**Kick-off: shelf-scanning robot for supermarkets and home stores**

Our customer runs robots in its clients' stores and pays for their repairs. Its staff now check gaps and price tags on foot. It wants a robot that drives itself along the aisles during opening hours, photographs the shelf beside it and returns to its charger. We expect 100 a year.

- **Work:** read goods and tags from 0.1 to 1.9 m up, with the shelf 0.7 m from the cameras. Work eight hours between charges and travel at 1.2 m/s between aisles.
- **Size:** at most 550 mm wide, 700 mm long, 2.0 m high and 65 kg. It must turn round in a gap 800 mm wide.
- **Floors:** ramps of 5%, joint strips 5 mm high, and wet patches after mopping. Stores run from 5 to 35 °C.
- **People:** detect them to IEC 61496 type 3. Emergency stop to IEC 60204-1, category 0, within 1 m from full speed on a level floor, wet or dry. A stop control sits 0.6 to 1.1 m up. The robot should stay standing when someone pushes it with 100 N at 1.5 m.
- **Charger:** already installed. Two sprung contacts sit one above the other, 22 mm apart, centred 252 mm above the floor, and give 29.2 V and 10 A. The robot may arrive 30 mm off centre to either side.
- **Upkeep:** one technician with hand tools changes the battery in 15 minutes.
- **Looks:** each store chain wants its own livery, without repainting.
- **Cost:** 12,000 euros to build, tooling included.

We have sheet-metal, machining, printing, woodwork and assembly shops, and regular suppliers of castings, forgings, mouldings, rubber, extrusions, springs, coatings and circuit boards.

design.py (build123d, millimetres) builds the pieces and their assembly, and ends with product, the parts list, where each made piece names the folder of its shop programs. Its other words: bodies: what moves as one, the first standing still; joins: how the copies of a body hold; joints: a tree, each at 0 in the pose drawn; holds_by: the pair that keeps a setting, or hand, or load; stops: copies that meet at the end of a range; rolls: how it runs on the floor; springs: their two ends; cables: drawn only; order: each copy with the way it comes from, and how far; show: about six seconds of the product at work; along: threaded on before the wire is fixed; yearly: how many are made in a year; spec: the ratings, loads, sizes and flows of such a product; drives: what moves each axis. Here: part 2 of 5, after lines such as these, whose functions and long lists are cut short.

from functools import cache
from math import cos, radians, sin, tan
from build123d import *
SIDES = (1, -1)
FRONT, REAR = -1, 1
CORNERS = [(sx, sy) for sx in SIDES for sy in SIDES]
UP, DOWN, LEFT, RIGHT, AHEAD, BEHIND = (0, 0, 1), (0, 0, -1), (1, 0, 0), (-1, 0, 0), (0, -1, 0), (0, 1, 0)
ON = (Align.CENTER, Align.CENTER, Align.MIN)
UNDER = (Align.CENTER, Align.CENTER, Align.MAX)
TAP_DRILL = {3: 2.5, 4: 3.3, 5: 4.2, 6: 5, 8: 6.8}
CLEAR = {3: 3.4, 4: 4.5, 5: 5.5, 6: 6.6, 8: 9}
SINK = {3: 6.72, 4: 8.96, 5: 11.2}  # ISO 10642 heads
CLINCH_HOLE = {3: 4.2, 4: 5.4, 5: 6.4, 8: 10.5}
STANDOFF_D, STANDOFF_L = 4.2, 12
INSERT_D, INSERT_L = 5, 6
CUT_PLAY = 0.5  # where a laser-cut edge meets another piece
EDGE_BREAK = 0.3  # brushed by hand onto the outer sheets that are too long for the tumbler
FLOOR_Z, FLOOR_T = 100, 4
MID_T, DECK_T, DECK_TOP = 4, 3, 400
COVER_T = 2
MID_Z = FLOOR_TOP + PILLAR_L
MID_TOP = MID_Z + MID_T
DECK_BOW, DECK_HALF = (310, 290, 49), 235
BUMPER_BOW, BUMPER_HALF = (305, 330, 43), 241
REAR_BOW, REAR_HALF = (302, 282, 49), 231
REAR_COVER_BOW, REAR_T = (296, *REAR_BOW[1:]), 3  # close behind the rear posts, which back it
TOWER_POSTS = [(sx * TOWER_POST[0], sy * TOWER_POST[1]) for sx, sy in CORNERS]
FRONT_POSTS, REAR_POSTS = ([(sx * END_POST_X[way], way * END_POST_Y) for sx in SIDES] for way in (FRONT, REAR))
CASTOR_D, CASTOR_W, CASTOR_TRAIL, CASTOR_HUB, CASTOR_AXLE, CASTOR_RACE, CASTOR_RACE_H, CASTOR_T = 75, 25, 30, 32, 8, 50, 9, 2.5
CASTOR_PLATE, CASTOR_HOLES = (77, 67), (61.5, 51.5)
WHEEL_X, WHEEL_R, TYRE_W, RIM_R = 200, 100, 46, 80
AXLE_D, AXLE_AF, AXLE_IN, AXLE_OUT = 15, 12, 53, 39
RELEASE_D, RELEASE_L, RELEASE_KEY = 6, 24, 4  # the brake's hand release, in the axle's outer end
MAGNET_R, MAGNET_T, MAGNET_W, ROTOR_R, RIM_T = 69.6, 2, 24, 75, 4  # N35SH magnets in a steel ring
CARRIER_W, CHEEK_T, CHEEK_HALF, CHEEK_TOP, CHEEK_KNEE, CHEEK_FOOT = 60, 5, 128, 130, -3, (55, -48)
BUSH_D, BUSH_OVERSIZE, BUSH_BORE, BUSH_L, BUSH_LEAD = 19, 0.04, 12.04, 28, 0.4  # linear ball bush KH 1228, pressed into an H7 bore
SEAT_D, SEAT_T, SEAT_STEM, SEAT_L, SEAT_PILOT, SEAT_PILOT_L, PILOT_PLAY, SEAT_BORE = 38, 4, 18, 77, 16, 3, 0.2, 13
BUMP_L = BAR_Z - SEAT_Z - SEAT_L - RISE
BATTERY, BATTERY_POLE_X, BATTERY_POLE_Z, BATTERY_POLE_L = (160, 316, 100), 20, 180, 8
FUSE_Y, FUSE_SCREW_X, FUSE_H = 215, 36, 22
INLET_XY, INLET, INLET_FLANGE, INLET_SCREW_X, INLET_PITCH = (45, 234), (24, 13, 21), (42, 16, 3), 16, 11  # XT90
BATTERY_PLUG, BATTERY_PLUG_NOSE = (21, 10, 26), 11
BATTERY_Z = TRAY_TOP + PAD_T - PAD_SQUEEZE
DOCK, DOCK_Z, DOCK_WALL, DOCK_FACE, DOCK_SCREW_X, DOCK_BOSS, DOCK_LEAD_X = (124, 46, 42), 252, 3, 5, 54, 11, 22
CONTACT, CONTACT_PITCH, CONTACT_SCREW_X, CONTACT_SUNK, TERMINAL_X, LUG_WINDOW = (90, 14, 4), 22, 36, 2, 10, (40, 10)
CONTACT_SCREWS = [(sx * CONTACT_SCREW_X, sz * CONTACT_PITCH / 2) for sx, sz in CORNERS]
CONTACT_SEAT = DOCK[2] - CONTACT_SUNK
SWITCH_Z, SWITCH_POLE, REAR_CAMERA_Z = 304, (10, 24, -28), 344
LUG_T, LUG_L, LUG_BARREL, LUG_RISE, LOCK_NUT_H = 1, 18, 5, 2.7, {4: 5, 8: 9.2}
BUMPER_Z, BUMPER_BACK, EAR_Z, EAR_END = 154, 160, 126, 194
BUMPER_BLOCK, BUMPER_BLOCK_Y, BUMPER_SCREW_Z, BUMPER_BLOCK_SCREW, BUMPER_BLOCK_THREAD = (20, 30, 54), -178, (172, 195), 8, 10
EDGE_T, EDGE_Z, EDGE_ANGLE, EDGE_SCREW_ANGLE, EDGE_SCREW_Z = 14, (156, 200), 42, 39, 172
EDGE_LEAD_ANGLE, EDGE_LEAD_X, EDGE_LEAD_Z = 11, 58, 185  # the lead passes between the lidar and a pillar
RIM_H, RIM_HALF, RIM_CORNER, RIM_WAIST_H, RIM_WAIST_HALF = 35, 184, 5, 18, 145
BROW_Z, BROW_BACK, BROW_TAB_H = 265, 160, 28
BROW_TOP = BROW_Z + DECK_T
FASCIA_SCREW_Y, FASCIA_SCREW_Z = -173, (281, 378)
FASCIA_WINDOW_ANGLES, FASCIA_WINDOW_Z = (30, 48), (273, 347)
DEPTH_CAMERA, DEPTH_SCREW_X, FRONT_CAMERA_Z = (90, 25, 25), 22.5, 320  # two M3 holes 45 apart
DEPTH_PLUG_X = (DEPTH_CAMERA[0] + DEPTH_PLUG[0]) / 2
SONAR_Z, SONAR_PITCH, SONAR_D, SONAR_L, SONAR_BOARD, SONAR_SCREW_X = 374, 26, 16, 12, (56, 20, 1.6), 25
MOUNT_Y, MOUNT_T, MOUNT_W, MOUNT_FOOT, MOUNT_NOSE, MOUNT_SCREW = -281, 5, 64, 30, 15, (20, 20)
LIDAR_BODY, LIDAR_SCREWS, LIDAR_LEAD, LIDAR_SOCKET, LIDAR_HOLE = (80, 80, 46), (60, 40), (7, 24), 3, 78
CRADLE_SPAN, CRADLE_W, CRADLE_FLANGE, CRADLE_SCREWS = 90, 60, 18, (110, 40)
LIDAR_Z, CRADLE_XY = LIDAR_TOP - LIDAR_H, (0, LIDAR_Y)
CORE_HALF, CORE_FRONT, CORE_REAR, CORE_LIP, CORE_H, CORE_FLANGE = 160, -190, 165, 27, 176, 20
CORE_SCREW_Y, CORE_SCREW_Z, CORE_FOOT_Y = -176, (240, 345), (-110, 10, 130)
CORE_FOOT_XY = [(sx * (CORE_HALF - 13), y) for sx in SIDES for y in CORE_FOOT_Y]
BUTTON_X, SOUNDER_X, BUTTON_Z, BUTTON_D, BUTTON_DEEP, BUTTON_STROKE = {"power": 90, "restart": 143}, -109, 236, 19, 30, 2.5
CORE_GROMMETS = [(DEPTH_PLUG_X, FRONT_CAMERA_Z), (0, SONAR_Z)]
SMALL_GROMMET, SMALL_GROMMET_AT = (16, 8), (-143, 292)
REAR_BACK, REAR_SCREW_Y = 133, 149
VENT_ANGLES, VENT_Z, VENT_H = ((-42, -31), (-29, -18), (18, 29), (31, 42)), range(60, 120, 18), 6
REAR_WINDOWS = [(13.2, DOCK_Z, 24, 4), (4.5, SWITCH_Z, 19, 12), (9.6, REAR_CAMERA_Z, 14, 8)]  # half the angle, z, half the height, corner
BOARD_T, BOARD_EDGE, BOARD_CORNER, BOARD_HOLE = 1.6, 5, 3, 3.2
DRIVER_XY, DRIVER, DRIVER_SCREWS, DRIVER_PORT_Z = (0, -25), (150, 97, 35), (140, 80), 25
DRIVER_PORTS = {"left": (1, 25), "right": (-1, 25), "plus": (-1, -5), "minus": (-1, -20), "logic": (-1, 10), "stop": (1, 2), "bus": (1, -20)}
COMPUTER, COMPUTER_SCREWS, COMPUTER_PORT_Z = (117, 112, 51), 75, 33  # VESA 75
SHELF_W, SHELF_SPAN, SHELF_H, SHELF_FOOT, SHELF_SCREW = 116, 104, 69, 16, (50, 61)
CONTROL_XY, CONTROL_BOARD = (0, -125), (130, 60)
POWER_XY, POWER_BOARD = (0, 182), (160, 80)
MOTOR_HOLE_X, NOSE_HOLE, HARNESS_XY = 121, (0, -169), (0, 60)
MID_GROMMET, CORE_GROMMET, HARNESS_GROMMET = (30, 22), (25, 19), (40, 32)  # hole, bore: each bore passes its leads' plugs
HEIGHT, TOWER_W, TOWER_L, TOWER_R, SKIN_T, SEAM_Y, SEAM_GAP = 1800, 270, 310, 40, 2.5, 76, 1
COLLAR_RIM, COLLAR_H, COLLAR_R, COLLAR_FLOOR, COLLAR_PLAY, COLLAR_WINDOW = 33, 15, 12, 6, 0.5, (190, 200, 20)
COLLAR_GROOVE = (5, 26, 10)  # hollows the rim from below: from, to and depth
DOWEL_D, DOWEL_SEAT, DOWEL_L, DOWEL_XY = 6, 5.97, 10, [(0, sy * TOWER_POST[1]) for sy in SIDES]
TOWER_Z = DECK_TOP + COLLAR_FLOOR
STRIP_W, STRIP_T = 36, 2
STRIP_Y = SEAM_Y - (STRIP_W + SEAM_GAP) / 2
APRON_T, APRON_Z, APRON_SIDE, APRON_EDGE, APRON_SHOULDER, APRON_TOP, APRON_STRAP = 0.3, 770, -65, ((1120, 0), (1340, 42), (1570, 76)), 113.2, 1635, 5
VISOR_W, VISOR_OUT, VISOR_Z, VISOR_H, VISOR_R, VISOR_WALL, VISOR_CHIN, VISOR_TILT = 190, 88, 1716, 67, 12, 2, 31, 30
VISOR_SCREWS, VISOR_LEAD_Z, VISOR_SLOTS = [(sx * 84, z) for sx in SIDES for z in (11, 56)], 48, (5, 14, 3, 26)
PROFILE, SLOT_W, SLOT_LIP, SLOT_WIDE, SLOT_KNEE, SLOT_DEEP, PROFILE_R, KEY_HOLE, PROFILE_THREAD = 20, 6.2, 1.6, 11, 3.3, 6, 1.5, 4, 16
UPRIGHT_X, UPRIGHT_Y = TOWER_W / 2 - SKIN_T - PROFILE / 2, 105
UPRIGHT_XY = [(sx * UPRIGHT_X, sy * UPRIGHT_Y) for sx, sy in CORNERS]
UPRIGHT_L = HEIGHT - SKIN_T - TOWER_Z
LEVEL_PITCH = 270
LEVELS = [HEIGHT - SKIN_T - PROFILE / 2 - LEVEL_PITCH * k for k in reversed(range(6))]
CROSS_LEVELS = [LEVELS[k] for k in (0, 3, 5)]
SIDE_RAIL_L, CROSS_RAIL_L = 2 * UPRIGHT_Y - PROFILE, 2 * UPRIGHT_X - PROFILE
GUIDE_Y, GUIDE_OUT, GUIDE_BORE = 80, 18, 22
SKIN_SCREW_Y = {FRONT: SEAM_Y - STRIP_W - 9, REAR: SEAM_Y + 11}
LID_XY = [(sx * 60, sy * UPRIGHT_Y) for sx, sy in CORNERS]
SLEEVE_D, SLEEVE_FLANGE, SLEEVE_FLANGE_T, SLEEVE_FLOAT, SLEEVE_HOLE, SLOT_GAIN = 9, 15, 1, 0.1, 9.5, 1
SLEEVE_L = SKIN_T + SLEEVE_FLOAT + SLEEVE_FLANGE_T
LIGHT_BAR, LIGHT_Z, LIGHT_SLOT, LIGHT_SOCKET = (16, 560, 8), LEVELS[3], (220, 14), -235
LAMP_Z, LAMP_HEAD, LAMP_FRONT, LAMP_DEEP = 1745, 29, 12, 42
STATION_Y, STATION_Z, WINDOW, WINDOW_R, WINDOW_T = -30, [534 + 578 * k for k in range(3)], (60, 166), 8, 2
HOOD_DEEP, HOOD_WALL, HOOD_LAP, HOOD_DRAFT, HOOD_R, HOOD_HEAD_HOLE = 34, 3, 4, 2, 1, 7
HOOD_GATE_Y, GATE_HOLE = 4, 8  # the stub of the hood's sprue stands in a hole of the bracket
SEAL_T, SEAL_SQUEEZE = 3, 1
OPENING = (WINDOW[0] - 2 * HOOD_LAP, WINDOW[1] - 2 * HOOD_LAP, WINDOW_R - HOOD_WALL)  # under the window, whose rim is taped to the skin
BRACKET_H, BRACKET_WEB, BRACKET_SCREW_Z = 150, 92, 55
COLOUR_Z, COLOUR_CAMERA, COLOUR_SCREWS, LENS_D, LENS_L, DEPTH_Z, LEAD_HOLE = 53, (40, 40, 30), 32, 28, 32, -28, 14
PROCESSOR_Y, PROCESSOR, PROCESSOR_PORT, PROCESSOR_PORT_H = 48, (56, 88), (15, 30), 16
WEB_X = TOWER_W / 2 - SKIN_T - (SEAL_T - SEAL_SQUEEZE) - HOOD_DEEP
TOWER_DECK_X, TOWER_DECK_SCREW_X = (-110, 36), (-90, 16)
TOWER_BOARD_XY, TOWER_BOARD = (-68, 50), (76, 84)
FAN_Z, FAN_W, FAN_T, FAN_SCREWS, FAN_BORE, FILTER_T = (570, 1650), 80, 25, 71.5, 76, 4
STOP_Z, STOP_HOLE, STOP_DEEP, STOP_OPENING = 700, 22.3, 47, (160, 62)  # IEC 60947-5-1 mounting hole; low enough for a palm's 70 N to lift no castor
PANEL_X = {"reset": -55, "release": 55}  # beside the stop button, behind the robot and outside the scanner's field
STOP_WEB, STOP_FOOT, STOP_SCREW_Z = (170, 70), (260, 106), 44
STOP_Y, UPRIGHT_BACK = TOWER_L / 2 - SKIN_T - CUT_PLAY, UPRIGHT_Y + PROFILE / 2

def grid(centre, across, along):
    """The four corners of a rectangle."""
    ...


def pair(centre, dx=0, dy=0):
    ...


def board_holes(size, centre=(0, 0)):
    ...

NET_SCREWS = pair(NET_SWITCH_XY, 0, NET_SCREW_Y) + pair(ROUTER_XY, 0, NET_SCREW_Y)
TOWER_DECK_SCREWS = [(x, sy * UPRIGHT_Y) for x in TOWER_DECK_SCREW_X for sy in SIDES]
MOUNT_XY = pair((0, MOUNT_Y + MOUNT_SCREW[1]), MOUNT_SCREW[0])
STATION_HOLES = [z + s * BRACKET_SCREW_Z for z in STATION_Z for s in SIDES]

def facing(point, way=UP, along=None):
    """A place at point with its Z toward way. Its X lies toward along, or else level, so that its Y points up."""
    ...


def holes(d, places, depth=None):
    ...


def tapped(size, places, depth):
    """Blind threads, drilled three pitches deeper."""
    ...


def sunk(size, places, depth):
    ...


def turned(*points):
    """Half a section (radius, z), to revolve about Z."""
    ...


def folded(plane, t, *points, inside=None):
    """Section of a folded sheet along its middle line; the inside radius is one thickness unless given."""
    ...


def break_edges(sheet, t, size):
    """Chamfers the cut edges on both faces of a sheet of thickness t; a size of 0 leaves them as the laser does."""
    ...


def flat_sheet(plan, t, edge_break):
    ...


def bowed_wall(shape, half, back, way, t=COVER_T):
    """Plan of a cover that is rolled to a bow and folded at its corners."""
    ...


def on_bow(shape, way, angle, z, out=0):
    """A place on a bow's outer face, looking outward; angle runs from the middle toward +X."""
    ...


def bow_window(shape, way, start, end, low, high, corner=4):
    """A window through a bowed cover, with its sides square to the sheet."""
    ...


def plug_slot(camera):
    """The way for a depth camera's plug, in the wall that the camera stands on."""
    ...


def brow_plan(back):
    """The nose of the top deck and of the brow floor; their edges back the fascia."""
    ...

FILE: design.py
@cache
def make_dock_insulator():
    """A hollow nose that holds the contacts out beyond all else at the rear; it is screwed on from inside."""
    ends = pair((0, 0), DOCK_SCREW_X)
    with BuildPart() as insulator:
        with BuildSketch():
            RectangleRounded(*DOCK[:2], 6)
        extrude(amount=DOCK[2])
        chamfer(insulator.faces().sort_by(Axis.Z)[-1].edges(), 2)
        with BuildSketch():
            RectangleRounded(DOCK[0] - 2 * DOCK_WALL, DOCK[1] - 2 * DOCK_WALL, 6 - DOCK_WALL)
            with Locations(*ends):
                Rectangle(DOCK_BOSS, DOCK_BOSS, mode=Mode.SUBTRACT)
        extrude(amount=DOCK[2] - DOCK_FACE, mode=Mode.SUBTRACT)
        with Locations(*[(x, y, CONTACT_SEAT) for x, y in CONTACT_SCREWS]):
            Cylinder(DOCK_BOSS / 2, INSERT_L + 5, align=UNDER)
        with BuildSketch(Plane.XY.offset(DOCK[2])):
            with GridLocations(0, CONTACT_PITCH, 1, 2):
                SlotOverall(CONTACT[0] + 0.8, CONTACT[1] + 0.8)
        extrude(amount=-CONTACT_SUNK, mode=Mode.SUBTRACT)
        with BuildSketch(Plane.XY.offset(DOCK[2])):  # each terminal lies on its contact's back, clear of the plastic
            with GridLocations(0, CONTACT_PITCH, 1, 2):
                RectangleRounded(*LUG_WINDOW, 2)
        extrude(amount=-DOCK_FACE, mode=Mode.SUBTRACT)
        holes(INSERT_D, ends + [(x, y, CONTACT_SEAT) for x, y in CONTACT_SCREWS], INSERT_L + 3)
    return insulator.part


@cache
def make_dock_contact():
    with BuildPart() as contact:
        with BuildSketch():
            SlotOverall(*CONTACT[:2])
        extrude(amount=CONTACT[2])
        sunk(4, [(x, 0, CONTACT[2]) for x in (-CONTACT_SCREW_X, TERMINAL_X, CONTACT_SCREW_X)], CONTACT[2])
    return contact.part


# ---------------------------------------------------------------- bumper, brow and upper covers


@cache
def make_bumper_block():
    with BuildPart() as block:
        Box(*BUMPER_BLOCK, align=UNDER)
        tapped(5, pair((0, 0), 0, BUMPER_BLOCK_SCREW), BUMPER_BLOCK_THREAD)
        holes(5, [facing((0, 0, z - MID_Z), LEFT) for z in BUMPER_SCREW_Z])
    return block.part


@cache
def make_bumper(edge_break=EDGE_BREAK):
    low = EAR_Z - BUMPER_Z
    with BuildPart() as bumper:
        extrude(bowed_wall(BUMPER_BOW, BUMPER_HALF, BUMPER_BACK, FRONT), MID_TOP - BUMPER_Z, dir=UP)
        for x in (BUMPER_HALF - COVER_T, -BUMPER_HALF):  # ears that guard the drive wheels
            with BuildSketch(Plane.YZ.offset(x)):
                Polygon((-EAR_END, 0), (12 - EAR_END, low), (-BUMPER_BACK, low), (-BUMPER_BACK, 0), align=None)
            extrude(amount=COVER_T)
        break_edges(bumper, COVER_T, edge_break)
        holes(CLEAR[5], [facing((0, BUMPER_BLOCK_Y, z - BUMPER_Z), LEFT) for z in BUMPER_SCREW_Z])
        holes(CLEAR[4], [on_bow(BUMPER_BOW, FRONT, s * EDGE_SCREW_ANGLE, EDGE_SCREW_Z - BUMPER_Z) for s in SIDES], 5)
        holes(10, [on_bow(BUMPER_BOW, FRONT, EDGE_LEAD_ANGLE, EDGE_LEAD_Z - BUMPER_Z)], 5)
    return bumper.part


@cache
def make_brow_floor(edge_break=EDGE_BREAK):
    """Roof of the lidar's slot; it hangs from the top deck."""
    x = DECK_HALF - DECK_T / 2
    with BuildPart() as floor:
        extrude(folded(Plane.XZ.offset(BROW_BACK), DECK_T, (-x, BROW_TAB_H), (-x, DECK_T / 2), (x, DECK_T / 2), (x, BROW_TAB_H)), RIM_HALF - BROW_BACK, dir=AHEAD)
        break_edges(floor, DECK_T, edge_break)
        add(flat_sheet(brow_plan(BROW_BACK), DECK_T, edge_break))
        with BuildSketch():
            RectangleRounded(2 * (CORE_HALF + COVER_T + 1), 2 * (1 - CORE_FRONT), 4)
        extrude(amount=DECK_T, mode=Mode.SUBTRACT)
        holes(CLEAR[8], FRONT_POSTS)
        sunk(4, [facing((x, y, 0), DOWN) for x, y in MOUNT_XY], DECK_T)
        holes(CLINCH_HOLE[5], [facing((0, FASCIA_SCREW_Y, FASCIA_SCREW_Z[0] - BROW_Z), LEFT)])
    return floor.part


@cache
def make_fascia(edge_break=EDGE_BREAK):
    low, high = (z - BROW_Z for z in FASCIA_WINDOW_Z)
    start, end = FASCIA_WINDOW_ANGLES
    camera, sonar = FRONT_CAMERA_Z - BROW_Z, SONAR_Z - BROW_Z
    with BuildPart() as fascia:
        extrude(bowed_wall(DECK_BOW, DECK_HALF + COVER_T, BROW_BACK, FRONT), DECK_TOP - BROW_Z, dir=UP)
        add(bow_window(DECK_BOW, FRONT, start, end, low, high), mode=Mode.SUBTRACT)
        add(bow_window(DECK_BOW, FRONT, -end, -start, low, high), mode=Mode.SUBTRACT)
        add(bow_window(DECK_BOW, FRONT, -9.5, 9.5, camera - 14, camera + 14, 8), mode=Mode.SUBTRACT)
        holes(SONAR_D + 2, [facing((s * SONAR_PITCH / 2, -DECK_BOW[0], sonar), AHEAD) for s in SIDES], 5)
        break_edges(fascia, COVER_T, edge_break)
        holes(CLEAR[5], [facing((0, FASCIA_SCREW_Y, z - BROW_Z), LEFT) for z in FASCIA_SCREW_Z])
    return fascia.part


@cache
def make_sensor_mount():
    """Stands on the brow floor; the depth camera sits on its face and the sonar on its nose."""
    camera, sonar = FRONT_CAMERA_Z - BROW_TOP, SONAR_Z - BROW_TOP
    with BuildPart() as mount:
        with BuildSketch(Plane.YZ):
            Polygon((0, 0), (MOUNT_FOOT, 0), (MOUNT_FOOT, MOUNT_T), (MOUNT_T + 6, MOUNT_T), (MOUNT_T, MOUNT_T + 6), (MOUNT_T, sonar + 10), (-MOUNT_NOSE, sonar + 10),
                    (-MOUNT_NOSE, sonar - 10), (0, sonar - 10 - MOUNT_NOSE), align=None)
        extrude(amount=MOUNT_W / 2, both=True)
        holes(CLEAR[4], pair((0, MOUNT_SCREW[1]), MOUNT_SCREW[0]))
        holes(CLEAR[3], [facing((s * DEPTH_SCREW_X, 0, camera), AHEAD) for s in SIDES])
        holes(LEAD_HOLE, [facing((0, 0, sonar), AHEAD)])
        holes(2.2, [facing((s * SONAR_SCREW_X, -MOUNT_NOSE, sonar), AHEAD) for s in SIDES], 11)
    return mount.part


@cache
def make_lidar_cradle():
    """Hangs under the middle deck; the origin is where the scanner stands"""
    x, end, floor, top = (CRADLE_SPAN - COVER_T) / 2, CRADLE_SPAN / 2 + CRADLE_FLANGE, -COVER_T / 2, MID_Z - LIDAR_Z - COVER_T / 2
    with BuildPart() as cradle:
        extrude(folded(Plane.XZ, COVER_T, (-end, top), (-x, top), (-x, floor), (x, floor), (x, top), (end, top)), CRADLE_W / 2, both=True)
        holes(CLEAR[4], grid((0, 0), *LIDAR_SCREWS) + grid((0, 0), *CRADLE_SCREWS))
    return cradle.part


@cache
def make_core_left():
    x, y, lip = CORE_HALF - COVER_T / 2, CORE_REAR - COVER_T / 2, REAR_HALF - REAR_T - COVER_T / 2
    start, end = CORE_FOOT_Y[0] - 12, CORE_FOOT_Y[-1] + 12
    with BuildPart() as side:
        extrude(folded(Plane.XY, COVER_T, (x, CORE_FRONT + 2 * COVER_T), (x, y), (lip, y), (lip, CORE_REAR - CORE_LIP)), CORE_H, dir=UP)
        with Locations((x, (start + end) / 2)):
            Box(2 * COVER_T, end - start + 2 * COVER_T, 3 * COVER_T, align=ON, mode=Mode.SUBTRACT)  # bend reliefs
        extrude(folded(Plane.XZ.offset(-start), COVER_T, (CORE_HALF - CORE_FLANGE, COVER_T / 2), (x, COVER_T / 2), (x, 4 * COVER_T)), end - start, dir=BEHIND)
        holes(CLEAR[4], CORE_FOOT_XY[:len(CORE_FOOT_Y)])
        holes(CLINCH_HOLE[4], [facing((px, py, z - MID_TOP), LEFT) for px, py in ((x, CORE_SCREW_Y), (lip, REAR_SCREW_Y)) for z in CORE_SCREW_Z], 5)
    return side.part


@cache
def make_core_right():
    with BuildPart() as side:
        add(mirror(make_core_left(), Plane.YZ, mode=Mode.PRIVATE))
    return side.part


@cache
def make_core_front():
    x, y = CORE_HALF + COVER_T / 2, CORE_FRONT + COVER_T / 2
    with BuildPart() as front:
        extrude(folded(Plane.XY, COVER_T, (-x, CORE_FRONT + 24), (-x, y), (x, y), (x, CORE_FRONT + 24)), CORE_H, dir=UP)
        holes(CLEAR[4], [facing((0, CORE_SCREW_Y, z - MID_TOP), LEFT) for z in CORE_SCREW_Z])
        holes(BUTTON_D + 0.2, [facing((px, y, BUTTON_Z - MID_TOP), AHEAD) for px in (SOUNDER_X, *BUTTON_X.values())], 5)
        holes(CORE_GROMMET[0], [facing((px, y, z - MID_TOP), AHEAD) for px, z in CORE_GROMMETS], 5)
        holes(SMALL_GROMMET[0], [facing((SMALL_GROMMET_AT[0], y, SMALL_GROMMET_AT[1] - MID_TOP), AHEAD)], 5)
    return front.part


@cache
def make_rear_cover(edge_break=EDGE_BREAK):
    with BuildPart() as cover:
        extrude(bowed_wall(REAR_COVER_BOW, REAR_HALF, REAR_BACK, REAR, REAR_T), CORE_H, dir=UP)
        add([bow_window(REAR_COVER_BOW, REAR, start, end, z, z + VENT_H, 2.5) for start, end in VENT_ANGLES for z in VENT_Z], mode=Mode.SUBTRACT)
        add([bow_window(REAR_COVER_BOW, REAR, -angle, angle, z - half - MID_TOP, z + half - MID_TOP, corner) for angle, z, half, corner in REAR_WINDOWS], mode=Mode.SUBTRACT)
        holes(SONAR_D + 2, [facing((s * SONAR_PITCH / 2, REAR_COVER_BOW[0], SONAR_Z - MID_TOP), BEHIND) for s in SIDES], 2 * REAR_T)
        break_edges(cover, REAR_T, edge_break)
        holes(CLEAR[4], [facing((0, REAR_SCREW_Y, z - MID_TOP), LEFT) for z in CORE_SCREW_Z])
    return cover.part


@cache
def make_computer_shelf():
    y, end, foot, top = SHELF_SPAN / 2 - COVER_T / 2, SHELF_SPAN / 2 + SHELF_FOOT, COVER_T / 2, SHELF_H - COVER_T / 2
    with BuildPart() as shelf:
        extrude(folded(Plane.YZ, COVER_T, (-end, foot), (-y, foot), (-y, top), (y, top), (y, foot), (end, foot)), SHELF_W / 2, both=True)
        holes(CLEAR[4], grid((0, 0), COMPUTER_SCREWS, COMPUTER_SCREWS) + grid((0, 0), 2 * SHELF_SCREW[0], 2 * SHELF_SCREW[1]))
        holes(50, [(0, 0)])
    return shelf.part


def circuit_board(size):
    with BuildPart() as board:
        with BuildSketch():
            RectangleRounded(*size, BOARD_CORNER)
        extrude(amount=BOARD_T)
        holes(BOARD_HOLE, board_holes(size))
    return board.part


@cache
def make_power_board():
    return circuit_board(POWER_BOARD)


@cache
def make_control_board():
    return circuit_board(CONTROL_BOARD)


@cache
def make_tower_board():
    return circuit_board(TOWER_BOARD)


# ---------------------------------------------------------------- tower


def tower_plan(out=0):
    """The tower's outline, grown by out."""
    with BuildSketch() as plan:
        RectangleRounded(TOWER_W + 2 * out, TOWER_L + 2 * out, TOWER_R + out)
    return plan.sketch


@cache
def make_collar():
    """The red foot plate: the frame stands on its floor and the skins inside its rim."""
    with BuildPart() as collar:
        extrude(tower_plan(COLLAR_RIM), COLLAR_H)
        fillet(collar.faces().sort_by(Axis.Z)[-1].edges(), COLLAR_R)
        with BuildSketch(Plane.XY.offset(COLLAR_FLOOR)):
            add(tower_plan(COLLAR_PLAY))
        extrude(amount=COLLAR_H, mode=Mode.SUBTRACT)
        with BuildSketch():
            RectangleRounded(*COLLAR_WINDOW)
        extrude(amount=COLLAR_H, mode=Mode.SUBTRACT)
        with BuildSketch():
            add(tower_plan(COLLAR_GROOVE[1]))
            add(tower_plan(COLLAR_GROOVE[0]), mode=Mode.SUBTRACT)
        extrude(amount=COLLAR_GROOVE[2], mode=Mode.SUBTRACT)
        holes(CLEAR[8], TOWER_POSTS)
        holes(DOWEL_SEAT, DOWEL_XY)
        sunk(5, [facing((x, y, 0), DOWN) for x, y in UPRIGHT_XY], COLLAR_FLOOR)
    return collar.part


def profile_section():
    """20 x 20 frame profile, slot 6, with a core hole for M5."""
    face, floor = PROFILE / 2, SLOT_WIDE / 2 - (SLOT_DEEP - SLOT_KNEE)
    half = [(face, SLOT_W / 2), (face - SLOT_LIP, SLOT_W / 2), (face - SLOT_LIP, SLOT_WIDE / 2), (face - SLOT_KNEE, SLOT_WIDE / 2), (face - SLOT_DEEP, floor)]
    with BuildSketch() as section:
        RectangleRounded(PROFILE, PROFILE, PROFILE_R)
        with PolarLocations(0, 4):
            Polygon(*half, *[(x, -y) for x, y in reversed(half)], align=None, mode=Mode.SUBTRACT)
        Circle(TAP_DRILL[5] / 2, mode=Mode.SUBTRACT)
    return section.sketch


@cache
def make_upright():
    with BuildPart() as upright:
        extrude(profile_section(), UPRIGHT_L)
        holes(5, [(0, 0, 0)], PROFILE_THREAD)
        holes(KEY_HOLE, [facing((0, 0, z - TOWER_Z), BEHIND) for z in LEVELS] + [facing((0, 0, z - TOWER_Z), LEFT) for z in CROSS_LEVELS], PROFILE)  # for the rail screws' key
        holes(CLEAR[3], [facing((0, 0, z - TOWER_Z), LEFT) for z in STATION_HOLES], PROFILE)  # these set the stations' height and roll; all four uprights are drilled alike
    return upright.part


def rail(length):
    with BuildPart() as bar:
        extrude(profile_section(), length / 2, both=True)
        holes(5, [(0, 0, s * length / 2) for s in SIDES], PROFILE_THREAD)
    return bar.part


@cache
def make_side_rail():
    return rail(SIDE_RAIL_L)


@cache
def make_cross_rail():
    return rail(CROSS_RAIL_L)


@cache
def make_tower_deck():
    with BuildPart() as deck:
        with BuildSketch():
            with Locations((sum(TOWER_DECK_X) / 2, 0)):
                RectangleRounded(TOWER_DECK_X[1] - TOWER_DECK_X[0], 2 * UPRIGHT_Y + PROFILE, 4)
        extrude(amount=COVER_T)
        holes(CLEAR[5], TOWER_DECK_SCREWS)
        holes(CLINCH_HOLE[4], NET_SCREWS)
        holes(STANDOFF_D, board_holes(TOWER_BOARD, TOWER_BOARD_XY))
        holes(HARNESS_GROMMET[0], [HARNESS_XY])
    return deck.part


@cache
def make_station_bracket():
    """Spans the two uprights on the shelf side. X runs along the robot, Y up, Z toward the shelf from the web's face."""
    web, flange, end = -COVER_T / 2, UPRIGHT_X - PROFILE / 2 - WEB_X - COVER_T / 2, UPRIGHT_Y + PROFILE / 2
    with BuildPart() as bracket:
        extrude(folded(Plane.XZ, COVER_T, (-end, flange), (-BRACKET_WEB, flange), (-BRACKET_WEB, web), (BRACKET_WEB, web), (BRACKET_WEB, flange), (end, flange)), BRACKET_H / 2, both=True)
        holes(CLINCH_HOLE[3], grid((0, 0), 2 * UPRIGHT_Y, 2 * BRACKET_SCREW_Z))
        holes(STANDOFF_D, board_holes(PROCESSOR, (PROCESSOR_Y, 0)))
        holes(GATE_HOLE, [(STATION_Y, HOOD_GATE_Y)])
        camera_holes(STATION_Y, CLEAR[3])
    return bracket.part


def camera_holes(x, colour_hole):
    holes(LENS_D + 1, [(x, COLOUR_Z)])
    extrude(plug_slot(Pos(x, DEPTH_Z) * Rot(0, 0, 90)), 2 * HOOD_WALL, both=True, mode=Mode.SUBTRACT)
    holes(colour_hole, grid((x, COLOUR_Z), COLOUR_SCREWS, COLOUR_SCREWS))
    holes(CLEAR[3], pair((x, DEPTH_Z), 0, DEPTH_SCREW_X))


def hood_body(inset):
    """The hood's outside under its rim, or with inset the room in it; both widen toward the window."""
    with BuildPart() as body:
        with BuildSketch(Plane.XY.offset(HOOD_DEEP)):
            RectangleRounded(WINDOW[0] - 2 * (HOOD_LAP - HOOD_WALL + inset), WINDOW[1] - 2 * (HOOD_LAP - HOOD_WALL + inset), WINDOW_R - inset)
        extrude(amount=inset - HOOD_DEEP, taper=HOOD_DRAFT)
        fillet(body.faces().sort_by(Axis.Z)[0].edges(), HOOD_R + HOOD_WALL - inset)
    return body.part


@cache
def make_camera_hood():
    """Keeps stray light from the cameras. The depth camera's back holds it; the colour camera's screws pass it and bear on the bracket."""
    with BuildPart() as hood:
        add(hood_body(0))
        with BuildSketch(Plane.XY.offset(HOOD_DEEP)):
            RectangleRounded(WINDOW[0] + 2 * HOOD_WALL, WINDOW[1] + 2 * HOOD_WALL, WINDOW_R + HOOD_WALL)
        extrude(amount=-HOOD_WALL)
        fillet(hood.faces().filter_by(Plane.XY).sort_by(Axis.Z)[-2].inner_wires()[0].edges(), HOOD_R)
        add(hood_body(HOOD_WALL), mode=Mode.SUBTRACT)
        camera_holes(0, HOOD_HEAD_HOLE)
    return hood.part


@cache
def make_light_seal():
    """Foam frame on the hood's rim; it presses on the skin, which slides past it"""
    with BuildPart() as seal:
        with BuildSketch():
            RectangleRounded(WINDOW[0] + 2 * HOOD_WALL, WINDOW[1] + 2 * HOOD_WALL, WINDOW_R + HOOD_WALL)
            RectangleRounded(*OPENING, mode=Mode.SUBTRACT)
        extrude(amount=SEAL_T)
    return seal.part


@cache
def make_stop_bracket():
    """Carries the stop, reset and brake release buttons across the rear uprights, so that a blow on them spares the skin"""
    foot, web, leg, end = UPRIGHT_BACK + COVER_T / 2, STOP_Y - COVER_T / 2, (STOP_WEB[1] - COVER_T) / 2, STOP_FOOT[1] / 2
    half = [(STOP_FOOT[0] / 2, UPRIGHT_BACK), (STOP_FOOT[0] / 2, UPRIGHT_BACK + 3 * COVER_T), (STOP_WEB[0] / 2, STOP_Y - 3 * COVER_T), (STOP_WEB[0] / 2, STOP_Y)]
    with BuildPart() as bracket:
        extrude(folded(Plane.YZ, COVER_T, (foot, -end), (foot, -leg), (web, -leg), (web, leg), (foot, leg), (foot, end)), STOP_FOOT[0] / 2, both=True)
        with BuildSketch():  # the legs draw in to clear the skin's corners
            Polygon(*half, *[(-x, y) for x, y in reversed(half)], align=None)
        extrude(amount=end, both=True, mode=Mode.INTERSECT)
        holes(STOP_HOLE, [facing((0, STOP_Y, 0), BEHIND)], 5)
        holes(BUTTON_D + 0.2, [facing((x, STOP_Y, 0), BEHIND) for x in PANEL_X.values()], 5)
        holes(CLEAR[5], [facing((x, foot, z), BEHIND) for x, z in grid((0, 0), 2 * UPRIGHT_X, 2 * STOP_SCREW_Z)], 5)
    return bracket.part


@cache
def make_window():
    with BuildPart() as pane:
        with BuildSketch():
            RectangleRounded(*WINDOW, WINDOW_R)
        extrude(amount=WINDOW_T)
    return pane.part


def skin(way):
    """One half of the tower's shell, from the seam round one end."""
    x, y, seam = (TOWER_W - SKIN_T) / 2, way * (TOWER_L - SKIN_T) / 2, SEAM_Y + way * SEAM_GAP / 2
    with BuildPart() as shell:
        extrude(folded(Plane.XY, SKIN_T, (-x, seam), (-x, y), (x, y), (x, seam), inside=TOWER_R - SKIN_T), HEIGHT - TOWER_Z, dir=UP)
        holes(SLEEVE_HOLE, [facing((0, SKIN_SCREW_Y[way], LEVELS[0] - TOWER_Z), LEFT)])
        with BuildSketch(Plane.YZ):
            for k, z in enumerate(LEVELS[1:], 1):
                with Locations((SKIN_SCREW_Y[way], z - TOWER_Z)):
                    SlotCenterToCenter(k * SLOT_GAIN, SLEEVE_HOLE, rotation=90)
        extrude(amount=TOWER_W, both=True, mode=Mode.SUBTRACT)
    return shell.part


@cache
def make_skin_sleeve():
    """Takes a screw's force down to the rail, past the plastic. The origin is on the rail's face"""
    r, flange, under = SLEEVE_D / 2, SLEEVE_FLANGE / 2, SLEEVE_L - SLEEVE_FLANGE_T
    with BuildPart() as sleeve:
        revolve(turned((0, 0), (r, 0), (r, under), (flange, under), (flange, SLEEVE_L - 0.5), (flange - 0.5, SLEEVE_L), (0, SLEEVE_L)))
        sunk(3, [(0, 0, SLEEVE_L)], SLEEVE_L)
    return sleeve.part


@cache
def make_front_skin():
    def front(x, z):
        return facing((x, -TOWER_L / 2, VISOR_Z + z - TOWER_Z), AHEAD)

    with BuildPart() as shell:
        add(skin(FRONT))
        with BuildSketch(Plane.YZ.offset(TOWER_W / 2)):
            with Locations(*[(STATION_Y, z - TOWER_Z) for z in STATION_Z]):
                RectangleRounded(*OPENING)
        extrude(amount=-SKIN_T, mode=Mode.SUBTRACT)
        with BuildSketch(Plane.YZ.offset(-TOWER_W / 2)):  # under the red strip, for the light bar
            with Locations((STRIP_Y, LIGHT_Z - TOWER_Z)), GridLocations(0, LEVEL_PITCH, 1, 2):
                SlotOverall(*LIGHT_SLOT, rotation=90)
        extrude(amount=SKIN_T, mode=Mode.SUBTRACT)
        holes(CLEAR[4], [front(x, z) for x, z in VISOR_SCREWS], 5)
        holes(20, [front(DEPTH_PLUG_X, VISOR_LEAD_Z)], 5)
    return shell.part

@cache
def make_rear_skin():
    def back(x, z):
        return facing((x, TOWER_L / 2, z - TOWER_Z), BEHIND)

    with BuildPart() as shell:
        add(skin(REAR))
        holes(FAN_BORE, [back(0, z) for z in FAN_Z], 5)
        holes(CLEAR[4], [back(*p) for z in FAN_Z for p in grid((0, z), FAN_SCREWS, FAN_SCREWS)], 5)
        holes(STOP_HOLE, [back(0, LAMP_Z)], 5)
        with BuildSketch(Plane(back(0, STOP_Z))):
            SlotOverall(*STOP_OPENING)
        extrude(amount=-SKIN_T, mode=Mode.SUBTRACT)
    return shell.part


@cache
def make_lid():
    with BuildPart() as lid:
        extrude(tower_plan(-SKIN_T - CUT_PLAY), SKIN_T)
        holes(SLEEVE_HOLE, LID_XY)
    return lid.part


@cache
def make_trim_strip():
    """Runs up the front skin's edge on the aisle side; the light bar shines through it."""
    with BuildPart() as strip:
        with BuildSketch():
            RectangleRounded(STRIP_W - SEAM_GAP, HEIGHT - DECK_TOP - COLLAR_H - 1, 2)
        extrude(amount=STRIP_T)
    return strip.part


@cache
def make_apron():
    """The store's livery: self-adhesive film, cut like a shop apron with two straps."""
    x, y, top = (TOWER_W + APRON_T) / 2, -(TOWER_L + APRON_T) / 2, HEIGHT - APRON_Z
    (foot, _), _, (shoulder, drawn) = edge = [(z - APRON_Z, drawn) for z, drawn in APRON_EDGE]
    strap = VISOR_W / 2 + APRON_STRAP
    with BuildPart() as apron:
        extrude(folded(Plane.XY, APRON_T, (-x, APRON_SIDE), (-x, y), (x, y), (x, APRON_SIDE), inside=TOWER_R), top, dir=UP)
        for s in SIDES:  # the edge draws in round each corner, then to the strap
            with BuildSketch(Plane((s * (x + APRON_T / 2), APRON_SIDE, 0), (1, s, 0), (s, -1, 0))):
                with BuildLine():
                    Polyline(*[(-s * d, z) for z, d in edge], (-s * drawn, top), (s * 20, top), (s * 20, foot), close=True)
                make_face()
            extrude(amount=TOWER_R + 20, both=True, mode=Mode.SUBTRACT)
            with BuildSketch(Plane.XZ):
                with BuildLine():
                    Polyline((s * APRON_SHOULDER, shoulder), (s * strap, APRON_TOP - APRON_Z), (s * strap, top), (s * x, top), (s * x, shoulder), close=True)
                make_face()
            extrude(amount=TOWER_L, mode=Mode.SUBTRACT)
        with Locations((0, y, APRON_TOP - APRON_Z)):
            Box(VISOR_W + 1, TOWER_R, top, align=ON, mode=Mode.SUBTRACT)
    return apron.part


def visor_camera(depth=0):
    """The middle of the visor's chin, looking down and ahead, in the visor's own coordinates; depth moves it inward."""
    look = Vector(0, -sin(radians(VISOR_TILT)), -cos(radians(VISOR_TILT)))
    return Plane(Vector(0, VISOR_CHIN / 2 - VISOR_OUT, VISOR_CHIN / 2 * tan(radians(VISOR_TILT))) - look * depth, LEFT, look)


def visor_body(inset):
    """The visor's outside, or with inset the room in it."""
    with BuildPart() as body:
        with BuildSketch(Plane.XY.offset(inset)) as plan:
            Rectangle(VISOR_W - 2 * inset, VISOR_OUT - inset, align=(Align.CENTER, Align.MAX))
            fillet(plan.vertices().group_by(Axis.Y)[0], VISOR_R - inset)
        extrude(amount=VISOR_H - 2 * inset)
        split(bisect_by=visor_camera(inset), keep=Keep.BOTTOM)
    return body.part


@cache
def make_visor():
    count, pitch, wide, tall = VISOR_SLOTS
    seat = visor_camera(DEPTH_CAMERA[2] + 1)
    with BuildPart() as visor:
        add(visor_body(0))
        add(visor_body(VISOR_WALL), mode=Mode.SUBTRACT)
        with BuildSketch(seat):  # two pillars carry the camera
            with GridLocations(2 * DEPTH_SCREW_X, 0, 2, 1):
                Circle(7)
        extrude(amount=-VISOR_H)
        with BuildSketch(Plane.XZ):  # bosses for the inserts
            with Locations(*VISOR_SCREWS):
                Rectangle(19, 19)
        extrude(amount=12)
        add(visor_body(0), mode=Mode.INTERSECT)
        with BuildSketch(seat):
            RectangleRounded(DEPTH_CAMERA[0] + 1, DEPTH_CAMERA[1] + 1, 8)
        extrude(amount=DEPTH_CAMERA[2] + 5, mode=Mode.SUBTRACT)
        holes(CLEAR[3], [seat.location * Pos(s * DEPTH_SCREW_X, 0) for s in SIDES], 10)
        with BuildSketch(seat.offset(-5)):  # wells for its screws
            with GridLocations(2 * DEPTH_SCREW_X, 0, 2, 1):
                Circle(3.5)
        extrude(amount=-VISOR_H, mode=Mode.SUBTRACT)
        holes(INSERT_D, [facing((x, 0, z), BEHIND) for x, z in VISOR_SCREWS], INSERT_L + 3)
        with BuildSketch(Plane.XZ.offset(VISOR_OUT)):  # vent slots
            with Locations((0, VISOR_H - 23)), GridLocations(pitch, 0, count, 1):
                SlotOverall(tall, wide, rotation=90)
        extrude(amount=-VISOR_WALL, mode=Mode.SUBTRACT)
    return visor.part


# ---------------------------------------------------------------- standard parts


def screw_body(head, d, length, socket, top, socket_depth):
    with BuildPart() as screw:
        revolve(turned((0, -length), (d / 2 - 0.5, -length), (d / 2, 0.5 - length), *head, (0, top)))
        with BuildSketch(Plane.XY.offset(top)):
            RegularPolygon(socket / 2, 6, major_radius=False)
        extrude(amount=-socket_depth, mode=Mode.SUBTRACT)
    return screw.part


@cache
def make_button_screw(d, length):
    """ISO 7380"""
    r, k, key = {3: (2.85, 1.65, 2), 4: (3.8, 2.2, 2.5), 5: (4.75, 2.75, 3), 6: (5.25, 3.3, 4), 8: (7, 4.4, 5)}[d]
    return screw_body([(d / 2, 0), (r, 0), (r, 0.15 * k), (0.9 * r, 0.4 * k), (0.45 * r, k)], d, length, key, k, 0.6 * k)


@cache
def make_washer_screw(d, length):
    """Button head with a captive washer; the origin is under the washer."""
    r, t = {3: (3, 0.5), 4: (4.5, 0.8)}[d]
    with BuildPart() as screw:
        with Locations((0, 0, t)):
            add(make_button_screw(d, length))
        Cylinder(r, t, align=ON)
    return screw.part


@cache
def make_cap_screw(d, length):
    """ISO 4762"""
    r, key = {3: (2.75, 2.5), 5: (4.25, 4), 6: (5, 5), 8: (6.5, 6)}[d]
    return screw_body([(d / 2, 0), (r, 0), (r, 0.9 * d), (0.9 * r, d)], d, length, key, d, 0.55 * d)


@cache
def make_sunk_screw(d, length):
    """ISO 10642"""
    return screw_body([(d / 2, (d - SINK[d]) / 2), (SINK[d] / 2, 0)], d, length, {3: 2, 4: 2.5, 5: 3}[d], 0, 0.35 * d)


@cache
def make_tapping_screw():
    with BuildPart() as screw:
        revolve(turned((0, -9.5), (0.3, -9.5), (1.45, -7.2), (1.45, 0), (2.75, 0), (2.75, 1.4), (1.8, 2.4), (0, 2.4)))
    return screw.part


@cache
def make_castor_bolt():
    """ISO 4017 M8x20"""
    with BuildPart() as bolt:
        with BuildSketch():
            RegularPolygon(6.5, 6, major_radius=False)
        extrude(amount=5.3)
        Cylinder(4, 20, align=UNDER)
    return bolt.part


@cache
def make_lock_nut(d):
    """ISO 10511"""
    (flats, low), high = {4: (7, 3.2), 8: (13, 6.8)}[d], LOCK_NUT_H[d]
    with BuildPart() as nut:
        with BuildSketch():
            RegularPolygon(flats / 2, 6, major_radius=False)
        extrude(amount=low)
        with Locations((0, 0, low)):
            Cone(0.47 * flats, 0.4 * flats, high - low, align=ON)
        Hole(d / 2)
    return nut.part


def ring(*points):
    with BuildPart() as part:
        revolve(turned(*points))
    return part.part


def tube(inner, outer, low, high):
    return ring((inner, low), (outer, low), (outer, high), (inner, high))


@cache
def make_clinch_nut(d):
    shank, (r, high, deep) = CLINCH_HOLE[d] / 2, {3: (3.15, 1.5, 0.9), 4: (3.95, 2, 0.9), 5: (4.35, 2, 0.9), 8: (6.35, 5.5, 1.4)}[d]
    return ring((d / 2, -deep), (shank, -deep), (shank, 0), (r, 0), (r, high), (d / 2, high))


@cache
def make_clinch_stud():
    """M4 x 10; its head is flush with the sheet."""
    return ring((0, 0), (2, 0), (2, 9.5), (1.55, 10), (0, 10))


@cache
def make_standoff():
    return tube(1.5, STANDOFF_D / 2, 0, STANDOFF_L)


@cache
def make_insert():
    return tube(2, INSERT_D / 2, -INSERT_L, 0)


@cache
def make_dowel():
    r = DOWEL_D / 2
    return ring((0, 0), (r - 0.6, 0), (r, 0.6), (r, DOWEL_L - 0.6), (r - 0.6, DOWEL_L), (0, DOWEL_L))


@cache
def make_slot_nut(d):
    """Slot nut for slot 6; its sprung ball keeps it where it is set. Its shoulders lie on z = 0 and the slot runs along X."""
    half = [(2.7, -3.7), (4, -2.4), (4, 0), (2.9, 0), (2.9, 0.8)]
    with BuildPart() as nut:
        with BuildSketch(Plane.YZ.offset(-4)):
            Polygon(*half, *[(-y, z) for y, z in reversed(half)], align=None)
        extrude(amount=11.5)
        with Locations((4.5, 0, SLOT_LIP - SLOT_DEEP)):
            Cone(0.5, 1.2, 1, align=ON)  # the ball, with a flat where it bears
        Hole(d / 2)
    return nut.part


@cache
def make_cable_guide():
    """Tie block that locks in a slot, with its tie."""
    with BuildPart() as guide:
        with BuildSketch(Plane.YZ):
            Polygon((-4.5, -3.2), (4.5, -3.2), (4.5, -SLOT_LIP), (3, -SLOT_LIP), (3, 0), (7, 0), (7, 6), (-7, 6), (-7, 0), (-3, 0), (-3, -SLOT_LIP), (-4.5, -SLOT_LIP), align=None)
        extrude(amount=7, both=True)
        with BuildSketch(Plane.XZ):
            with Locations((0, GUIDE_OUT)):
                Circle(GUIDE_BORE / 2 + 1.5)
                Circle(GUIDE_BORE / 2, mode=Mode.SUBTRACT)
        extrude(amount=2.5, both=True)
    return guide.part


@cache
def make_grommet(size, t):
    hole, bore = size[0] / 2, size[1] / 2
    return ring((bore, -2), (hole + 2, -2), (hole + 2, 0), (hole, 0), (hole, t), (hole + 2, t), (hole + 2, t + 2), (bore, t + 2))


@cache
def make_bush():
    """KH 1228; its balls and cage are drawn as one with the cup"""
    r, bore = (BUSH_D + BUSH_OVERSIZE) / 2, BUSH_BORE / 2
    return ring((bore, -BUSH_L), (r - 0.8, -BUSH_L), (r, 0.8 - BUSH_L), (r, -0.8), (r - 0.8, 0), (bore, 0))


@cache
def make_bump_stop():
    return tube(5.8, SEAT_STEM / 2, -BUMP_L, 0)


# ---------------------------------------------------------------- castor; the wheel trails toward -X


@cache
def make_castor_plate():
    pin = CASTOR_AXLE / 2 + 1
    crown = 2 * CASTOR_T + CASTOR_RACE_H + 0.2
    with BuildPart() as plate:
        with BuildSketch():
            RectangleRounded(*CASTOR_PLATE, 6)
        extrude(amount=-CASTOR_T)
        holes(8.2, grid((0, 0), *CASTOR_HOLES))
        revolve(turned((0, -CASTOR_T), (18, -CASTOR_T), (23, -CASTOR_T - 4.4), (pin, -CASTOR_T - 4.4), (pin, -crown), (7.5, -crown), (5, -crown - 2.4), (0, -crown - 2.4)))  # upper race and king pin
    return plate.part


@cache
def make_castor_fork():
    top, axle, wide = -CASTOR_T - CASTOR_RACE_H, CASTOR_D / 2 - FLOOR_Z, CASTOR_HUB / 2 + CASTOR_T
    with BuildPart() as fork:
        with BuildSketch(Plane.YZ):
            with Locations((0, top - FLOOR_Z)):
                RectangleRounded(2 * wide, 2 * FLOOR_Z, 2.5 * CASTOR_T)
                RectangleRounded(CASTOR_HUB, 2 * (FLOOR_Z - CASTOR_T), 1.5 * CASTOR_T, mode=Mode.SUBTRACT)
        extrude(amount=CASTOR_D, both=True)
        with BuildSketch(Plane.XZ):
            Polygon((-CASTOR_TRAIL - 8, axle - 8), (-CASTOR_TRAIL + 6, axle - 9), (CASTOR_RACE / 2, top - CASTOR_RACE_H), (CASTOR_RACE / 2, top), (-CASTOR_RACE / 2, top), (-CASTOR_TRAIL - 10, axle + 2), align=None)
        extrude(amount=CASTOR_D, both=True, mode=Mode.INTERSECT)
        with Locations((0, 0, top)):
            Cone(CASTOR_RACE / 2, 23, CASTOR_RACE_H / 2, align=ON)  # lower race
            Hole(CASTOR_AXLE / 2 + 1.1, CASTOR_RACE_H)
        with Locations(facing((-CASTOR_TRAIL, 0, axle), BEHIND)):
            Cylinder(CASTOR_AXLE / 2, 2 * wide)
        with BuildSketch(*[Plane(facing((-CASTOR_TRAIL, s * wide, axle), (0, s, 0))) for s in SIDES]):
            RegularPolygon(6.5, 6, major_radius=False)
        extrude(amount=5)
    return fork.part


@cache
def make_castor_wheel():
    r, w, hub, axle = CASTOR_D / 2, CASTOR_W / 2, CASTOR_HUB / 2 - 0.2, Vector(-CASTOR_TRAIL, 0, CASTOR_D / 2 - FLOOR_Z)
    half = [(CASTOR_AXLE / 2 + 0.1, hub), (9.2, hub), (9.2, 5), (24.75, 5), (24.75, w - 0.75), (28.5, w - 0.75), (28.5, w), (r, w)]
    with BuildPart() as wheel:
        with BuildSketch(Plane.XY.offset(axle.Z)):
            with Locations((axle.X, 0)):
                Polygon(*reversed(half), *[(x, -y) for x, y in half], align=None)
        revolve(axis=Axis(axle, BEHIND))
        fillet([e for e in wheel.edges().filter_by(GeomType.CIRCLE) if e.radius > r - 0.1], 4)
    return wheel.part


# ---------------------------------------------------------------- hub motor; Z points outward along the axle


@cache
def make_motor_axle():
    r, shoulder = AXLE_D / 2 - 0.02, CARRIER_W / 2
    with BuildPart() as axle:
        revolve(turned((0, AXLE_OUT), (r - 1, AXLE_OUT), (r, AXLE_OUT - 1), (r, shoulder), (10, shoulder), (10, 14), (12.5, 14), (12.5, -14), (10, -14), (10, -shoulder), (r, -shoulder),
                       (r, 0.5 - AXLE_IN), (r - 0.5, -AXLE_IN), (4, -AXLE_IN), (4, 12), (0, 12)))
        with Locations(*[(0, s * (AXLE_AF / 2 + 2), -AXLE_IN) for s in SIDES]):
            Box(AXLE_D, 4, AXLE_IN - shoulder - 3, align=ON, mode=Mode.SUBTRACT)
        holes(6, [facing((0, 12, 7), BEHIND)], 12)  # the leads' way from the bore to the stator
        holes(RELEASE_D + 0.1, [(0, 0, AXLE_OUT)], RELEASE_L)
    return axle.part


@cache
def make_release_spindle():
    """A quarter turn with a hex key cams the brake open, without power; the cam isn't drawn"""
    with BuildPart() as spindle:
        with Locations((0, 0, AXLE_OUT)):
            Cylinder(RELEASE_D / 2, RELEASE_L, align=UNDER)
        with BuildSketch(Plane.XY.offset(AXLE_OUT)):
            RegularPolygon(RELEASE_KEY / 2, 6, major_radius=False)
        extrude(amount=-RELEASE_KEY, mode=Mode.SUBTRACT)
    return spindle.part


@cache
def make_motor_stator():
    with BuildPart() as stator:
        revolve(turned((12.5, -6), (17, -6), (17, -2), (52, -2), (52, -11), (69, -11), (69, 11), (52, 11), (52, 2), (12.5, 2)))
        with PolarLocations(69, 27):
            Box(3, 2.5, 22, mode=Mode.SUBTRACT)  # slot mouths
    return stator.part


@cache
def make_motor_winding():
    with BuildPart() as winding:
        revolve(turned((54, 11), (67, 11), (67, 15), (65, 17), (56, 17), (54, 15)))
        with Locations((0, 0, 16)), PolarLocations(60, 27):
            Box(16, 1.5, 6, mode=Mode.SUBTRACT)  # between the coils
    return winding.part


@cache
def make_motor_magnets():
    """The single magnets are drawn as one notched ring"""
    with BuildPart() as magnets:
        Cylinder(MAGNET_R + MAGNET_T, MAGNET_W)
        Cylinder(MAGNET_R, MAGNET_W, mode=Mode.SUBTRACT)
        with PolarLocations(MAGNET_R, 30):
            Box(1.5 * MAGNET_T, 1, MAGNET_W, mode=Mode.SUBTRACT)
    return magnets.part


@cache
def make_rotor_ring():
    """Back iron, cast into the shell: it closes the flux from one magnet to the next"""
    return tube(MAGNET_R + MAGNET_T, ROTOR_R, -MAGNET_W / 2, MAGNET_W / 2)


def bearing_boss():
    """A side wall of the hub, from its inner face round the seats of the bearing and the seal to its outer face."""
    return [(23, 19), (23, 14), (18.5, 14), (18.5, 23), (15, 23), (15, 28), (22, 28), (27, TYRE_W / 2)]


@cache
def make_motor_shell():
    w, bore, seat = TYRE_W / 2, RIM_R - RIM_T, -MAGNET_W / 2
    return ring(*bearing_boss(), (RIM_R, w), (RIM_R, -w), (77, -w), (77, -19), (bore, -19), (bore, seat), (ROTOR_R, seat), (ROTOR_R, 19))


@cache
def make_motor_cover():
    return ring(*[(r, -z) for r, z in bearing_boss()], (77, -TYRE_W / 2), (77, -19))


@cache
def make_tyre():
    with BuildPart() as tyre:
        revolve(turned((RIM_R, -TYRE_W / 2), (WHEEL_R, -TYRE_W / 2), (WHEEL_R, TYRE_W / 2), (RIM_R, TYRE_W / 2)))
        fillet([e for e in tyre.edges().filter_by(GeomType.CIRCLE) if e.radius > WHEEL_R - 0.1], 12)
    return tyre.part


@cache
def make_hub_bearing_inner():
    """6904, 20 x 37 x 9"""
    return tube(10, 13, 14, 23)


@cache
def make_hub_bearing_outer():
    return tube(13.05, 18.5, 14, 23)


@cache
def make_hub_seal():
    return ring((15, 23.5), (15, 28), (11, 28), (9.75, 25), (9.75, 24), (12, 26.5), (13.5, 26.5), (13.5, 23.5))


@cache
def make_brake_magnet():
    """Coil body and sprung armature, on the stator's web."""
    return ring((26, -2), (26, -13.5), (23.5, -13.5), (23.5, -15.8), (48, -15.8), (48, -2))


@cache
def make_brake_switch():
    """Its plunger feels the armature's lip, so it reports an open brake whether the coil or the hand release opened it."""
    with BuildPart() as switch:
        with Locations((22, 0, -2)):
            Box(6, 12, 10, align=UNDER)
        with Locations((24.2, 0, -12)):
            Cylinder(0.7, 1.5, align=UNDER)
    return switch.part


@cache
def make_brake_disc():
    return tube(28, 48, -19, -16)


@cache
def make_encoder_ring():
    return tube(30, 36, 15, 19)


@cache
def make_encoder_board():
    """Carries the encoder's reader and the three Hall sensors."""
    with BuildPart() as board:
        revolve(turned((24, 10), (50, 10), (50, 11.6), (24, 11.6)))
        with Locations((0, 0, 2)), PolarLocations(44, 3):
            Cylinder(3, 8, align=ON)
        with Locations((33, 0, 11.6)):
            Box(6, 8, 2.6, align=ON)
    return board.part


# ---------------------------------------------------------------- electrical units


def sockets(places, wide=12, deep=10, high=6):
    """Keyed sockets, each with its plug in it."""
    with Locations(*places):
        Box(wide, deep, high, align=ON)


def ears(length, wide, screws, along_y=False):
    """Outline of a foot plate with M4 clearance holes."""
    with BuildSketch() as foot:
        RectangleRounded(*((wide, length) if along_y else (length, wide)), 3)
        with Locations(*screws):
            Circle(CLEAR[4] / 2, mode=Mode.SUBTRACT)
    return foot.sketch


@cache
def make_battery():
    with BuildPart() as battery:
        Box(*BATTERY, align=ON)
        fillet(battery.edges().filter_by(Axis.Z), 6)
        sockets([facing((s * BATTERY_POLE_X, BATTERY[1] / 2, BATTERY_POLE_Z - BATTERY_Z), BEHIND) for s in SIDES], 16, 16, BATTERY_POLE_L)
    return battery.part


@cache
def make_fuse_holder():
    with BuildPart() as holder:
        extrude(ears(2 * FUSE_SCREW_X + 12, 22, pair((0, 0), FUSE_SCREW_X)), 2)
        Box(54, 22, FUSE_H - 6, align=ON)
        sockets([(s * BATTERY_POLE_X, 0, FUSE_H - 6) for s in SIDES])
    return holder.part


@cache
def make_battery_socket():
    """XT90 with a flange; it stands on the middle deck with its mouth down."""
    with BuildPart() as socket:
        with BuildSketch():
            RectangleRounded(*INLET_FLANGE[:2], 3)
        extrude(amount=INLET_FLANGE[2])
        Box(*INLET, align=ON)
        Box(*BATTERY_PLUG[:2], BATTERY_PLUG_NOSE, align=ON, mode=Mode.SUBTRACT)
        holes(CLEAR[3], pair((0, 0), INLET_SCREW_X))
    return socket.part


@cache
def make_battery_plug():
    with BuildPart() as plug:
        Box(*BATTERY_PLUG, align=UNDER)
        Box(*BATTERY_PLUG[:2], BATTERY_PLUG_NOSE, align=ON)
    return plug.part


@cache
def make_ring_terminal():
    """Its barrel points along X."""
    with BuildPart() as lug:
        with BuildSketch():
            Circle(4)
            Rectangle(LUG_L - 8, 3.5, align=(Align.MIN, Align.CENTER))
            Circle(2.15, mode=Mode.SUBTRACT)
        extrude(amount=LUG_T)
        with Locations(facing((LUG_L, 0, LUG_RISE), LEFT)):
            Cylinder(LUG_BARREL / 2, 10, align=UNDER)
    return lug.part


@cache
def make_main_switch():
    """Behind the panel; its threaded neck passes through a 22.3 hole. The battery's pole is on top and the dock's underneath."""
    with BuildPart() as switch:
        with Locations((0, 0, -COVER_T)):
            Box(40, 36, 40, align=UNDER)
            Cylinder(11, 14, align=ON)
        with Locations((0, 0, 12)):
            Box(7, 20, 22, align=ON)  # key
        sockets([facing((sx * SWITCH_POLE[0], sy * (SWITCH_POLE[1] - 6), SWITCH_POLE[2]), (0, sy, 0)) for sx, sy in CORNERS])
    return switch.part


@cache
def make_panel_nut(d, flats):
    """Lies behind a panel whose face is at z = 0."""
    with BuildPart() as nut:
        with BuildSketch(Plane.XY.offset(-COVER_T)):
            RegularPolygon(flats / 2, 6, major_radius=False)
        extrude(amount=-3)
        Hole(d / 2)
    return nut.part


@cache
def make_push_button():
    r = BUTTON_D / 2
    with BuildPart() as button:
        revolve(turned((0, -3.1), (7.35, -3.1), (7.35, 2), (10.2, 2), (11, 1.2), (11, 0), (r, 0), (r, -16), (r - 1, -16), (r - 1, -BUTTON_DEEP), (0, -BUTTON_DEEP)))
        with Locations((0, 0, -BUTTON_DEEP)), GridLocations(4.75, 0, 3, 1):
            Box(0.5, 2.8, 7, align=UNDER)  # solder tabs
    return button.part


@cache
def make_button_face():
    return tube(0, 7.25, -0.5, 2.3)


@cache
def make_sounder():
    r = BUTTON_D / 2
    with BuildPart() as sounder:
        revolve(turned((0, 0), (8, 0), (8, 1.4), (7.35, 1.4), (7.35, 2), (10.2, 2), (11, 1.2), (11, 0), (r, 0), (r, -16), (r - 1, -16), (r - 1, -BUTTON_DEEP), (0, -BUTTON_DEEP)))
        with Locations((0, 0, -BUTTON_DEEP)), GridLocations(4.75, 0, 2, 1):
            Box(0.5, 2.8, 7, align=UNDER)  # solder tabs
    return sounder.part


@cache
def make_sounder_grille():
    with BuildPart() as grille:
        add(tube(0, 8, 0, 1.4))
        with PolarLocations(4, 6):
            Hole(1)
    return grille.part


@cache
def make_status_lamp():
    with BuildPart() as lamp:
        Cylinder(LAMP_HEAD / 2, LAMP_FRONT / 4, align=ON)
        Cylinder(11, LAMP_DEEP, align=UNDER)
    return lamp.part


@cache
def make_status_lens():
    with BuildPart() as lens:
        add(tube(0, LAMP_HEAD / 2 - 1, LAMP_FRONT / 4, LAMP_FRONT))
        fillet(lens.edges().filter_by(GeomType.CIRCLE).sort_by(Axis.Z)[-1], 3.5)
    return lens.part


@cache
def make_light_bar():
    """Its lit face lies on z = 0, against the rails."""
    with BuildPart() as bar:
        Box(*LIGHT_BAR, align=ON)
        holes(CLEAR[4], pair((0, 0), 0, LEVEL_PITCH))
        sockets([(0, LIGHT_SOCKET, LIGHT_BAR[2])])
    return bar.part


@cache
def make_stop_body():
    return ring((0, 5), (9.2, 5), (9.2, 11), (14, 11), (14.75, 10.2), (14.75, 0), (11, 0), (11, -13), (0, -13))


@cache
def make_stop_head():
    with BuildPart() as head:
        revolve(turned((0, 10.2), (9, 10.2), (9, 20), (19, 20), (20, 21), (20, 39), (0, 39)))
        fillet(head.edges().filter_by(GeomType.CIRCLE).sort_by(Axis.Z)[-1], 9.5)
    return head.part


@cache
def make_stop_nut():
    with BuildPart() as nut:
        with Locations((0, 0, -COVER_T)):
            Cylinder(14.5, 6, align=UNDER)
            with PolarLocations(14.5, 12):
                Cylinder(1.45, 6, align=UNDER, mode=Mode.SUBTRACT)
        Hole(11)
    return nut.part


@cache
def make_stop_contacts():
    with BuildPart() as contacts:
        with BuildSketch(Plane.XY.offset(-13)):
            RectangleRounded(29.5, 29.5, 2)
        extrude(amount=-6)
        with Locations((0, 0, -STOP_DEEP)), GridLocations(10, 0, 2, 1):  # two normally closed contacts
            Box(9.7, 38, STOP_DEEP - 19, align=ON)
            with Locations((0, 0, 8)), GridLocations(0, 38, 1, 2):
                Box(4.5, 12, 4.5, mode=Mode.SUBTRACT)
            with GridLocations(0, 28, 1, 2):
                Hole(3.25, 1)
    return contacts.part


@cache
def make_motor_driver():
    long, wide, high = DRIVER
    with BuildPart() as driver:
        extrude(ears(long, wide, grid((0, 0), *DRIVER_SCREWS)), 2)
        Box(long - 22, wide, high, align=ON)
        with Locations((0, 0, high)), GridLocations(0, 8, 1, 11):
            Box(long - 22, 4, 6, align=UNDER, mode=Mode.SUBTRACT)  # cooling ribs
        sockets([facing((s * (long / 2 - 11), y, DRIVER_PORT_Z), (s, 0, 0)) for s, y in DRIVER_PORTS.values()], 13, 16, 11)
    return driver.part
